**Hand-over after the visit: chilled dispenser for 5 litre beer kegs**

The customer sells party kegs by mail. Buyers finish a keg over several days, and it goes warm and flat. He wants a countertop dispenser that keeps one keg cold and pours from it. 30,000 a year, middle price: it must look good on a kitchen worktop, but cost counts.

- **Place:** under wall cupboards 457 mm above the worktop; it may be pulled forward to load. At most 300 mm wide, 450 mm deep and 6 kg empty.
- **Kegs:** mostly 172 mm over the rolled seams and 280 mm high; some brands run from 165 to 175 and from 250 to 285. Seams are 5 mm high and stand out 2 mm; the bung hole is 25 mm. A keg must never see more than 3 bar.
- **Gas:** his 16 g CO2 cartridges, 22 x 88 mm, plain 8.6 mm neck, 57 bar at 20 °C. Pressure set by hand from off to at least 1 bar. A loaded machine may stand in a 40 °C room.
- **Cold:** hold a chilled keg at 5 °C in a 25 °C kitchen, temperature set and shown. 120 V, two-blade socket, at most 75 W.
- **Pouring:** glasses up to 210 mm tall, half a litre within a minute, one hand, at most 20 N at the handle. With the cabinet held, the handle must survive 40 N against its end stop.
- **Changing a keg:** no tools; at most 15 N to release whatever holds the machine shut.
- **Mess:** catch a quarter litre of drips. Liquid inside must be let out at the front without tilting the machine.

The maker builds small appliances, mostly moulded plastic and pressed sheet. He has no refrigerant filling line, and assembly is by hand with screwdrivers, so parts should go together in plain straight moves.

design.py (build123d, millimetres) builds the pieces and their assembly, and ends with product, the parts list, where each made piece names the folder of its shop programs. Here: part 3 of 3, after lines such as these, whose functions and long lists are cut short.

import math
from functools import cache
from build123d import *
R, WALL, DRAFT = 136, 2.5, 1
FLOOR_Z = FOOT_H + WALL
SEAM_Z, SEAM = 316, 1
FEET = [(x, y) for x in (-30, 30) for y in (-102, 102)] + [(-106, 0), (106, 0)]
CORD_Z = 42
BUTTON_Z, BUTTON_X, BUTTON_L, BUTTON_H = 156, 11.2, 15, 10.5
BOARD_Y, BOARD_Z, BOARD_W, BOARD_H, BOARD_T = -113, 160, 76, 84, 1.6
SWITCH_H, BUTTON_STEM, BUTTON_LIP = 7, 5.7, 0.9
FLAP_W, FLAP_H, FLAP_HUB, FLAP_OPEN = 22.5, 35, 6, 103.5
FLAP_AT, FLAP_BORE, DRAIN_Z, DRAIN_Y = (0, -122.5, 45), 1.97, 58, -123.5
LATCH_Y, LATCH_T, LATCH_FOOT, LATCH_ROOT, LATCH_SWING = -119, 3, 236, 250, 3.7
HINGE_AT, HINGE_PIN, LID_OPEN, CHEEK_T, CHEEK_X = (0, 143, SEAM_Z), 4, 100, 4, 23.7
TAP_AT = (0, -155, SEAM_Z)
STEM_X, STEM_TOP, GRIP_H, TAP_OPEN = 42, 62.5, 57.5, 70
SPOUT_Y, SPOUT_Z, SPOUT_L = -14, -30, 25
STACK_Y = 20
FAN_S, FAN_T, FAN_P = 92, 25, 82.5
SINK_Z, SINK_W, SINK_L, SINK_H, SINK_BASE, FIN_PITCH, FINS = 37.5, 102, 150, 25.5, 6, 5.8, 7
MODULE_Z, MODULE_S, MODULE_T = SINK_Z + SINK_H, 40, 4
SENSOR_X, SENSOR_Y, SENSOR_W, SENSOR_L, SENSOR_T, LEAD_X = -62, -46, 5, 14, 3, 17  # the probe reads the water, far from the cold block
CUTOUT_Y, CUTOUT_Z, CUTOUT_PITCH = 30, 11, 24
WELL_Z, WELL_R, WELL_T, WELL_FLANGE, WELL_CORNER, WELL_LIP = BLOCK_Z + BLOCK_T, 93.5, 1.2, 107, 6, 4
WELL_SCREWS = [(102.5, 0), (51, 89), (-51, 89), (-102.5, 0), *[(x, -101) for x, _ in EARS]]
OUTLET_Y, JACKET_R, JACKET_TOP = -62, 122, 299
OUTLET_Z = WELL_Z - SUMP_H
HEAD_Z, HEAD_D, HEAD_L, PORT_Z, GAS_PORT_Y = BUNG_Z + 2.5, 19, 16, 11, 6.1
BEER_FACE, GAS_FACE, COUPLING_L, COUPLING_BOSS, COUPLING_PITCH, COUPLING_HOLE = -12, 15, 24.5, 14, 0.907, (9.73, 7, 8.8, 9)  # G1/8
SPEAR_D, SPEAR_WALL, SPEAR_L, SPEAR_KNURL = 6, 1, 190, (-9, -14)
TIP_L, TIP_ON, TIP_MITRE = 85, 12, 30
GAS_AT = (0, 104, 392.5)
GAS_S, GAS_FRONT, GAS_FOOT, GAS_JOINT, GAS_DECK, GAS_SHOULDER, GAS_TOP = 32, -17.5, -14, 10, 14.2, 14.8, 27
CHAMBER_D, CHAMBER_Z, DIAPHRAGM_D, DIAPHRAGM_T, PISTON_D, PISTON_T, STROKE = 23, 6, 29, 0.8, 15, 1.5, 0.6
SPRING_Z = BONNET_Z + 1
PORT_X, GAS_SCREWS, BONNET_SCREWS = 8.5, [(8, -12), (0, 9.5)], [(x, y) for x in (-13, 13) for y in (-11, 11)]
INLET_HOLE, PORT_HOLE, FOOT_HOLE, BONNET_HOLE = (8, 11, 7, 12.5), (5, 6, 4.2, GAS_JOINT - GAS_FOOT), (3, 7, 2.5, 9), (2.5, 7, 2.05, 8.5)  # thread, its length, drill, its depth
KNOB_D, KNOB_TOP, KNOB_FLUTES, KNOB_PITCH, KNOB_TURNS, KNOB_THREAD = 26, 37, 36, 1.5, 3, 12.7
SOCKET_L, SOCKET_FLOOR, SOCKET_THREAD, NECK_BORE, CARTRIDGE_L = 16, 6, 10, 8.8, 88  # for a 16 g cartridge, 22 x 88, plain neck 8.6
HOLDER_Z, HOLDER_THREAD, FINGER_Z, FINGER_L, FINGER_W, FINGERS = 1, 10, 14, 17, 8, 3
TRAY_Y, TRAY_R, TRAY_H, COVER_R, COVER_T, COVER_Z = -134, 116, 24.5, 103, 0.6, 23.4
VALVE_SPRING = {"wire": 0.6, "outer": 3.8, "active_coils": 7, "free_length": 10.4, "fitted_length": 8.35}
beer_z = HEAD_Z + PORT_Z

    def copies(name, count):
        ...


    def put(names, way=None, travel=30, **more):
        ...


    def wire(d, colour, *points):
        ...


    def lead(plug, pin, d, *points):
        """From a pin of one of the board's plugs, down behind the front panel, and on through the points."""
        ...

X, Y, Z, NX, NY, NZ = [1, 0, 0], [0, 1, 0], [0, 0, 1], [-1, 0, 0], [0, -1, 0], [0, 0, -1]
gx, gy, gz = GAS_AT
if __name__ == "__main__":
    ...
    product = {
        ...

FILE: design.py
        "joins": [
            *[[name, "Base-1", "glue"] for name in copies("Foot", len(FEET))],
            *[[f"Toe pad-{k + 1}", ("Front toe-1", "Rear toe-1")[k // 2], "glue"] for k in range(4)],
            *[[name, "Lid-1", "snap"] for name in copies("Band", 2)],
            *[[name, "Liner-1", "glue"] for name in (*copies("Lid foam", 2), "Crown foam-1")],
            *[[f"Switch-{k}", "Control board-1", "solder"] for k in (1, 2)],
            *[[f"Button-{k}", f"Switch plunger-{k}", "press"] for k in (1, 2)],  # a light push fit; the lip behind the panel keeps the button in
            *[[name, "Drain hose-1", "clamp"] for name in copies("Drain clip", 2)], ["Tube clip-1", "Beer tube-1", "clamp"],
            ["Gasket-1", "Rim-1", "glue"], ["Window-1", "Front panel-1", "glue"], ["Nose cap-1", "Lower tap shell-1", "glue"], ["Drain bung-1", "Drain flap-1", "glue"],
            ["Strain relief-1", "Rear cover-1", "snap"], ["Hinge clip-1", "Hinge pin-1", "snap"], ["Flap pin-1", "Drain flap-1", "press"],
            ["Drain hose-1", "Drain elbow-1", "press"], ["Drain hose-1", "Front panel-1", "press"], ["Beer tube-1", "Valve body-1", "press"],
            ["Beer tube-1", "Beer coupling-1", "press"],  # the coupling's collet grips it until the collar is pressed
            ["Keg-1", "Well-1", "rests"], ["Bung seal-1", "Keg-1", "snap"], ["Spear head-1", "Bung seal-1", "press"], ["Spear head-1", "Keg-1", "snap"],
            ["Spear-1", "Spear head-1", "press"], ["Spear tip-1", "Spear-1", "press"], ["Ball seat-1", "Regulator body-1", "press"],
            ["Needle-1", "Cartridge socket-1", "press"], ["Gas filter-1", "Cartridge socket-1", "press"], ["Cartridge-1", "Cartridge holder-1", "snap"], ["Tray cover-1", "Drip tray-1", "rests"],
            ["Cold block-1", "Well-1", "glue"], ["Sensor-1", "Well-1", "glue"],  # thermal adhesive; the module lies in thermal paste
            *[[name, "Regulator body-1", "glue"] for name in ("Cartridge socket-1", "Valve screw-1", "Gas barb-1", "Safety valve-1")],  # food-grade two-part epoxy seals and locks these threads; it is cured before the regulator meets the ABS liner
            ["Grip stud-1", "Lever-1", "glue"],  # thread lock
        ],
        "limbs": [{"name": "latch", "of": "Latch-1", "box": [[-35, -140, LATCH_ROOT], [35, -110, 340]], "at": [0, LATCH_Y + LATCH_T / 2, LATCH_ROOT], "axis": NX, "range": [0, LATCH_SWING]}],
        "joints": [
            {"name": "tap", "type": "hinge", "on": "frame", "moves": "lever", "at": TAP_AT, "axis": X, "range": [0, TAP_OPEN], "holds_by": ["Valve seat-1", "Valve plug-1"]},
            {"name": "lid", "type": "hinge", "on": "frame", "moves": "lid", "at": HINGE_AT, "axis": NX, "range": [0, LID_OPEN], "after": {"latch": LATCH_SWING}, "holds_by": "hand"},  # open, it leans on its stop past centre
            {"name": "knob", "type": "screw", "on": "lid", "moves": "knob", "at": GAS_AT, "axis": NZ, "pitch": KNOB_PITCH, "range": [0, 360 * KNOB_TURNS]},
            {"name": "piston", "type": "slide", "on": "lid", "moves": "piston", "at": GAS_AT, "axis": NZ, "range": [-STROKE, STROKE], "after": {"knob": 360 * KNOB_TURNS}, "holds_by": "load"},
            {"name": "ball", "type": "slide", "on": "lid", "moves": "ball", "at": GAS_AT, "axis": NZ, "range": [0, STROKE]},
            {"name": "holder", "type": "screw", "on": "lid", "moves": "holder", "at": GAS_AT, "axis": NY, "pitch": 1.5, "range": [0, 360 * (SOCKET_THREAD - HOLDER_Z) / 1.5],
             "after": {"latch": LATCH_SWING, "lid": LID_OPEN}, "comes_out": True},  # it draws the cartridge out of the socket with it
            {"name": "drain", "type": "hinge", "on": "frame", "moves": "flap", "at": FLAP_AT, "axis": X, "range": [0, FLAP_OPEN], "holds_by": ["Drain bung-1", "Front panel-1"]},
            {"name": "fan", "type": "hinge", "on": "frame", "moves": "rotor", "at": [0, STACK_Y, FLOOR_Z], "axis": Z},
            *[{"name": name, "type": "slide", "on": "frame", "moves": name, "at": [x, BOARD_Y - SWITCH_H, BUTTON_Z], "axis": Y, "range": [0, 0.25]}
              for name, x in (("colder", -BUTTON_X), ("warmer", BUTTON_X))],
            {"name": "tray", "type": "slide", "on": "frame", "moves": "tray", "at": [0, TRAY_Y, 0], "axis": NY, "range": [0, 60], "loose": True},
        ],
        "stops": [
            {"joint": "tap", "at": 0, "between": ["Lever-1", "Lower tap shell-1"]}, {"joint": "tap", "at": TAP_OPEN, "between": ["Lever-1", "Lower tap shell-1"]},
            {"joint": "lid", "at": LID_OPEN, "between": ["Lid-1", "Rear cover-1"]}, {"joint": "drain", "at": FLAP_OPEN, "between": ["Drain flap-1", "Front panel-1"]},
            {"joint": "knob", "at": 0, "between": ["Gas knob-1", "Lid-1"]}, {"joint": "knob", "at": 360 * KNOB_TURNS, "between": ["Gas knob-1", "Bonnet-1"]},
            {"joint": "piston", "at": STROKE, "between": ["Piston-1", "Regulator body-1"]}, {"joint": "piston", "at": -STROKE, "between": ["Diaphragm washer-1", "Bonnet-1"]},
            {"joint": "holder", "at": 0, "between": ["Cartridge-1", "Cartridge socket-1"]},
            {"joint": "latch", "at": LATCH_SWING, "between": ["latch", "Rim-1"]}, {"joint": "drain", "at": 0, "between": ["Drain flap-1", "Front panel-1"]},
        ],
        "followers": [{"joint": "ball", "between": ["Valve ball-1", "Piston-1"], "toward": -1}],
        "bends": [["Diaphragm-1", "Piston-1"], ["Diaphragm-1", "Diaphragm washer-1"]],
        "springs": [
            {"copy": "Main spring-1", "from": ["piston", [gx, gy, gz + SPRING_Z]], "to": ["knob", [gx, gy, gz + KNOB_TOP - WALL]]},
            {"copy": "Valve spring-1", "from": ["lid", [gx, gy, gz + GAS_FOOT + 6]], "to": ["ball", [gx, gy, gz + GAS_FOOT + 6 + VALVE_SPRING["fitted_length"]]]},
        ],
        "cables": [
            {"d": 6, "finish": "black rubber", "through": [["frame", at, way] for at, way in (
                ([-70, 195, 7], NY), ([0, R + 6, CORD_Z], NY), ([0, R - 12, CORD_Z], NY), ([24, 106, 38], X), ([52, 102, 38], X), ([73, 76, 38], NY), ([73, 59, 38], NY))]},
            *[wire(2.6, colour, (73, 59, 38), (x, 53, 40), (x, 49, 38), (x, 49, 33)) for colour, x in (("black", 67), ("white", 79))],
            *[lead("supply", pin, 2, (55, -82, 48), (x, -58, 42), (x, -49, 33)) for pin, x in enumerate((80, 90))],
            lead("module", 0, 2, (24, -88, 50), (-20, -84, 44), (-62, -55, 47), (-78, 20, 47), (-71, STACK_Y + CUTOUT_Y - 6, SINK_Z + CUTOUT_Z)),
            wire(2, "red", (-71, STACK_Y + CUTOUT_Y + 6, SINK_Z + CUTOUT_Z), (-84, 40, 52), (-66, -56, 54), (-24, -68, 58), (-LEAD_X, -60, 64.5), (-LEAD_X, -30, 64.5), (-LEAD_X, 0, 64.5)),
            lead("module", 1, 2, (20, -80, 56), (LEAD_X, -60, 64.5), (LEAD_X, -30, 64.5), (LEAD_X, 0, 64.5)),
            *[lead("fan", pin, 1.4, (-16, -85, 40), (-4 + 2 * pin, -45, 32), (-1 + 2 * pin, STACK_Y - FAN_S / 2, 33)) for pin in (0, 1)],
            *[lead("sensor", pin, 1, (-36, -98, 54), (x, -66, 55), (x, SENSOR_Y - 10, MODULE_Z), (x, SENSOR_Y - 10, WELL_Z - 4), (x, SENSOR_Y - SENSOR_L / 2, WELL_Z - SENSOR_T / 2))
              for pin, x in enumerate((SENSOR_X - 0.6, SENSOR_X + 0.6))],
            {"d": 4, "finish": "blue plastic", "through": [
                ["lid", [-PORT_X, gy - 12, gz + GAS_FOOT - 9.5], NY], ["lid", [-PORT_X, 84, gz + GAS_FOOT - 9.5], NY],
                *[["frame", [x, y, z], way] for x, y, z, way in ((-26, 66, 367, NX), (-66, 36, 360, NY), (-46, 16, 357, X), (-28, 40, 356, Y), (-16, 60, 358, X))],
                ["frame", [0, GAS_FACE + COUPLING_L, beer_z], NY]]},
        ],

        "order": [
            {"group": "board", "steps": [put("Control board"), put(["Switch-1", "Switch plunger-1"], NY), put(["Switch-2", "Switch plunger-2"], NY), put(copies("Button", 2), NY)]},
            {"group": "flap", "steps": [put("Drain flap"), put("Drain bung", Y)]},
            {"group": "front", "steps": [
                put("Front panel"), put("Window", Y), put("@board", Y), put(copies("Board screw", 4), Y), put("Latch", Y), put(copies("Latch screw", 2), Y),
                put("@flap", NY), put("Flap pin", path=[[29, 0, 0], [0, 30, 0]])]},
            {"group": "core", "steps": [
                put("Rim"), put("Well", Z, 250), put(copies("Flange screw", len(WELL_SCREWS)), Z), put("Cold block", NZ), put("Sensor", NZ),
                *[put(list(pair), Z, 250) for pair in zip(copies("Sealing washer", 4), copies("Washer ring", 4))], put(copies("Well screw", 4), Z, 250),
                put("Jacket", NZ, 250), put("Drain washer", NZ), put("Drain elbow", NZ), put("Drain nut", Z, 250), put("Peltier module", NZ), put("Heat sink", NZ),
                put(copies("Insulating bush", 2), NZ), put(copies("Wave washer", 2), NZ), put(copies("Clamp screw", 2), NZ, 50), put("Thermal cut-out", NZ), put(copies("Cut-out screw", 2), NX)]},
            {"group": "valve", "steps": [put("Valve body"), put("Valve seat", X), put("Valve plug", X), put("Lever", X), put("Grip stud", Z), put("Grip", Z)]},
            {"group": "spear", "steps": [put("Spear head"), put("Beer coupling", NY), put("Gas coupling", Y), put("Spear", NZ), put("Spear tip", NZ)]},
            {"group": "keg", "steps": [put("Keg"), put("Bung seal", Z), put("@spear", Z, 280)]},
            {"group": "piston", "steps": [put("Piston"), put("Diaphragm", Z), put("Diaphragm washer", Z), put("Diaphragm nut", Z)]},
            {"group": "regulator", "steps": [
                put("Regulator body"), put("Ball seat", NZ), put("Valve ball", NZ), put("Valve spring", NZ), put("Valve screw", NZ), put("Safety valve", NZ), put("Gas barb", NZ),
                put("@piston", Z), put("Bonnet", Z), put(copies("Bonnet screw", 4), Z), put("Main spring", Z), put("Gas knob", Z),
                put("Cartridge socket", NY), put("Gas filter", NY), put("Needle", NY), put("Neck O-ring", NY)]},
            {"group": "liner", "steps": [put("Liner"), put("@regulator", Z, 40), put(copies("Regulator screw", 2), NZ, 70), put(copies("Lid foam", 2), Z, 60), put("Crown foam", Z, 60)]},
            {"group": "cartridge", "steps": [put("Cartridge holder"), put("Cartridge", Y, 100)]},
            {"group": "lid", "steps": [
                put("Lid"), put("Band-1", NX, 80), put("Band-2", X, 80), put("@liner", NZ, 120), put(copies("Liner screw", 4), NZ, 70), put("Upper tap shell", NZ), put(copies("Upper tap screw", 2), NZ),
                put("@cartridge", path=[[0, -17, 0], [0, 0, -110]])]},
            {"group": "base", "steps": [
                put("Base"), put(copies("Foot", len(FEET)), NZ), put("Front toe", NZ), put("Rear toe", NZ), put(copies("Toe screw", 4), NZ), put(copies("Toe pad", 4), NZ), put(["Fan-1", "Fan rotor-1"], Z, 40), put(copies("Fan screw", 4), NZ),
                put("Power supply", Z, 40), put("Supply screw", Z, 50), put("Terminal cover", Z, 40), put("Cover screw", Z, 50)]},
            # Both panels are screwed to the rim first; with skins and base still off, a hand guides the drain hose onto its spigot.
            put("@core"), put("Rear cover", Y, 50), put(copies("Rim screw", 4)[2:], Z), put("Strain relief", Y),
            put("Drain hose", NY, 40), put(copies("Drain clip", 2), NY, 60), put("@front", NY, 50), put(copies("Rim screw", 2), Z),
            put(copies("Skin", 2), NZ, 300), put("@base", NZ, 60), put(copies("Base screw", 4), NZ, 40), put(["Mains plug-1", "Plug blades-1"], Y),
            put("Gasket", Z), put("Lower tap shell", Z, 40), put(copies("Lower tap screw", 2), Z), put("Nose cap", NY), put("@valve", Z, 50), put("Spout", NZ),
            put("@keg", Z, 260),
            put("Beer tube", in_place="threaded"), put("Tube clip", along="Beer tube-1"),  # the tube is clipped on the tap's spigot, then bent and pushed into its coupling
            put("@lid", Z, 130), put("Hinge pin", NX, 70), put("Hinge clip", Y), {"group": "tray", "steps": [put("Drip tray"), put("Tray cover", Z)]}, put("@tray", NY, 80),
        ],
        "carries": [{"on": ["Well-1"], "newtons": 65}],
        "spec": {
            "size": [272, None, 430], "volts": 120, "watts": 62,
            "loads": [{"joint": "tap", "newtons": 40}, {"in": "Valve body-1", "bar": 3}, {"in": "Spear head-1", "bar": 3}, {"in": "Cartridge socket-1", "bar": 60}, {"in": "Regulator body-1", "bar": 60}],
            "flows": [
                {"of": "beer", "bar": 1, "in": [0, 0, HEAD_Z - SPEAR_L + TIP_ON - TIP_L + 8], "out": [0, TAP_AT[1] + SPOUT_Y, SEAM_Z + SPOUT_Z - SPOUT_L + 2], "open": {"tap": TAP_OPEN}, "shut": {"tap": 0}, "bore": 3.5},
                {"of": "CO2", "bar": 57, "in": [0, gy + GAS_FRONT + INLET_HOLE[1] + 0.5, gz], "out": [-PORT_X, gy, gz + GAS_FOOT + 6], "open": {"piston": STROKE}, "shut": {"piston": 0}},
                {"of": "water", "bar": 0.02, "in": [0, OUTLET_Y, OUTLET_Z + 3], "out": [4.2, DRAIN_Y - 0.5, DRAIN_Z], "open": {"drain": FLAP_OPEN}, "shut": {"drain": 0}, "bore": 5},
            ],
        },
        "show": [
            {"move": {"colder": 0.25}, "seconds": 0.3}, {"light": True, "move": {"colder": 0}, "seconds": 0.3}, {"move": {"knob": 540, "fan": 1080}, "seconds": 1},
            {"move": {"tap": TAP_OPEN}, "seconds": 1}, {"move": {"tap": 0}, "seconds": 0.8},
            {"move": {"latch": LATCH_SWING}, "seconds": 0.3}, {"move": {"lid": LID_OPEN}, "seconds": 1.2}, {"move": {"lid": 0}, "seconds": 1}, {"move": {"latch": 0}, "seconds": 0.2},
            {"move": {"drain": FLAP_OPEN}, "seconds": 0.6},
        ],
    }
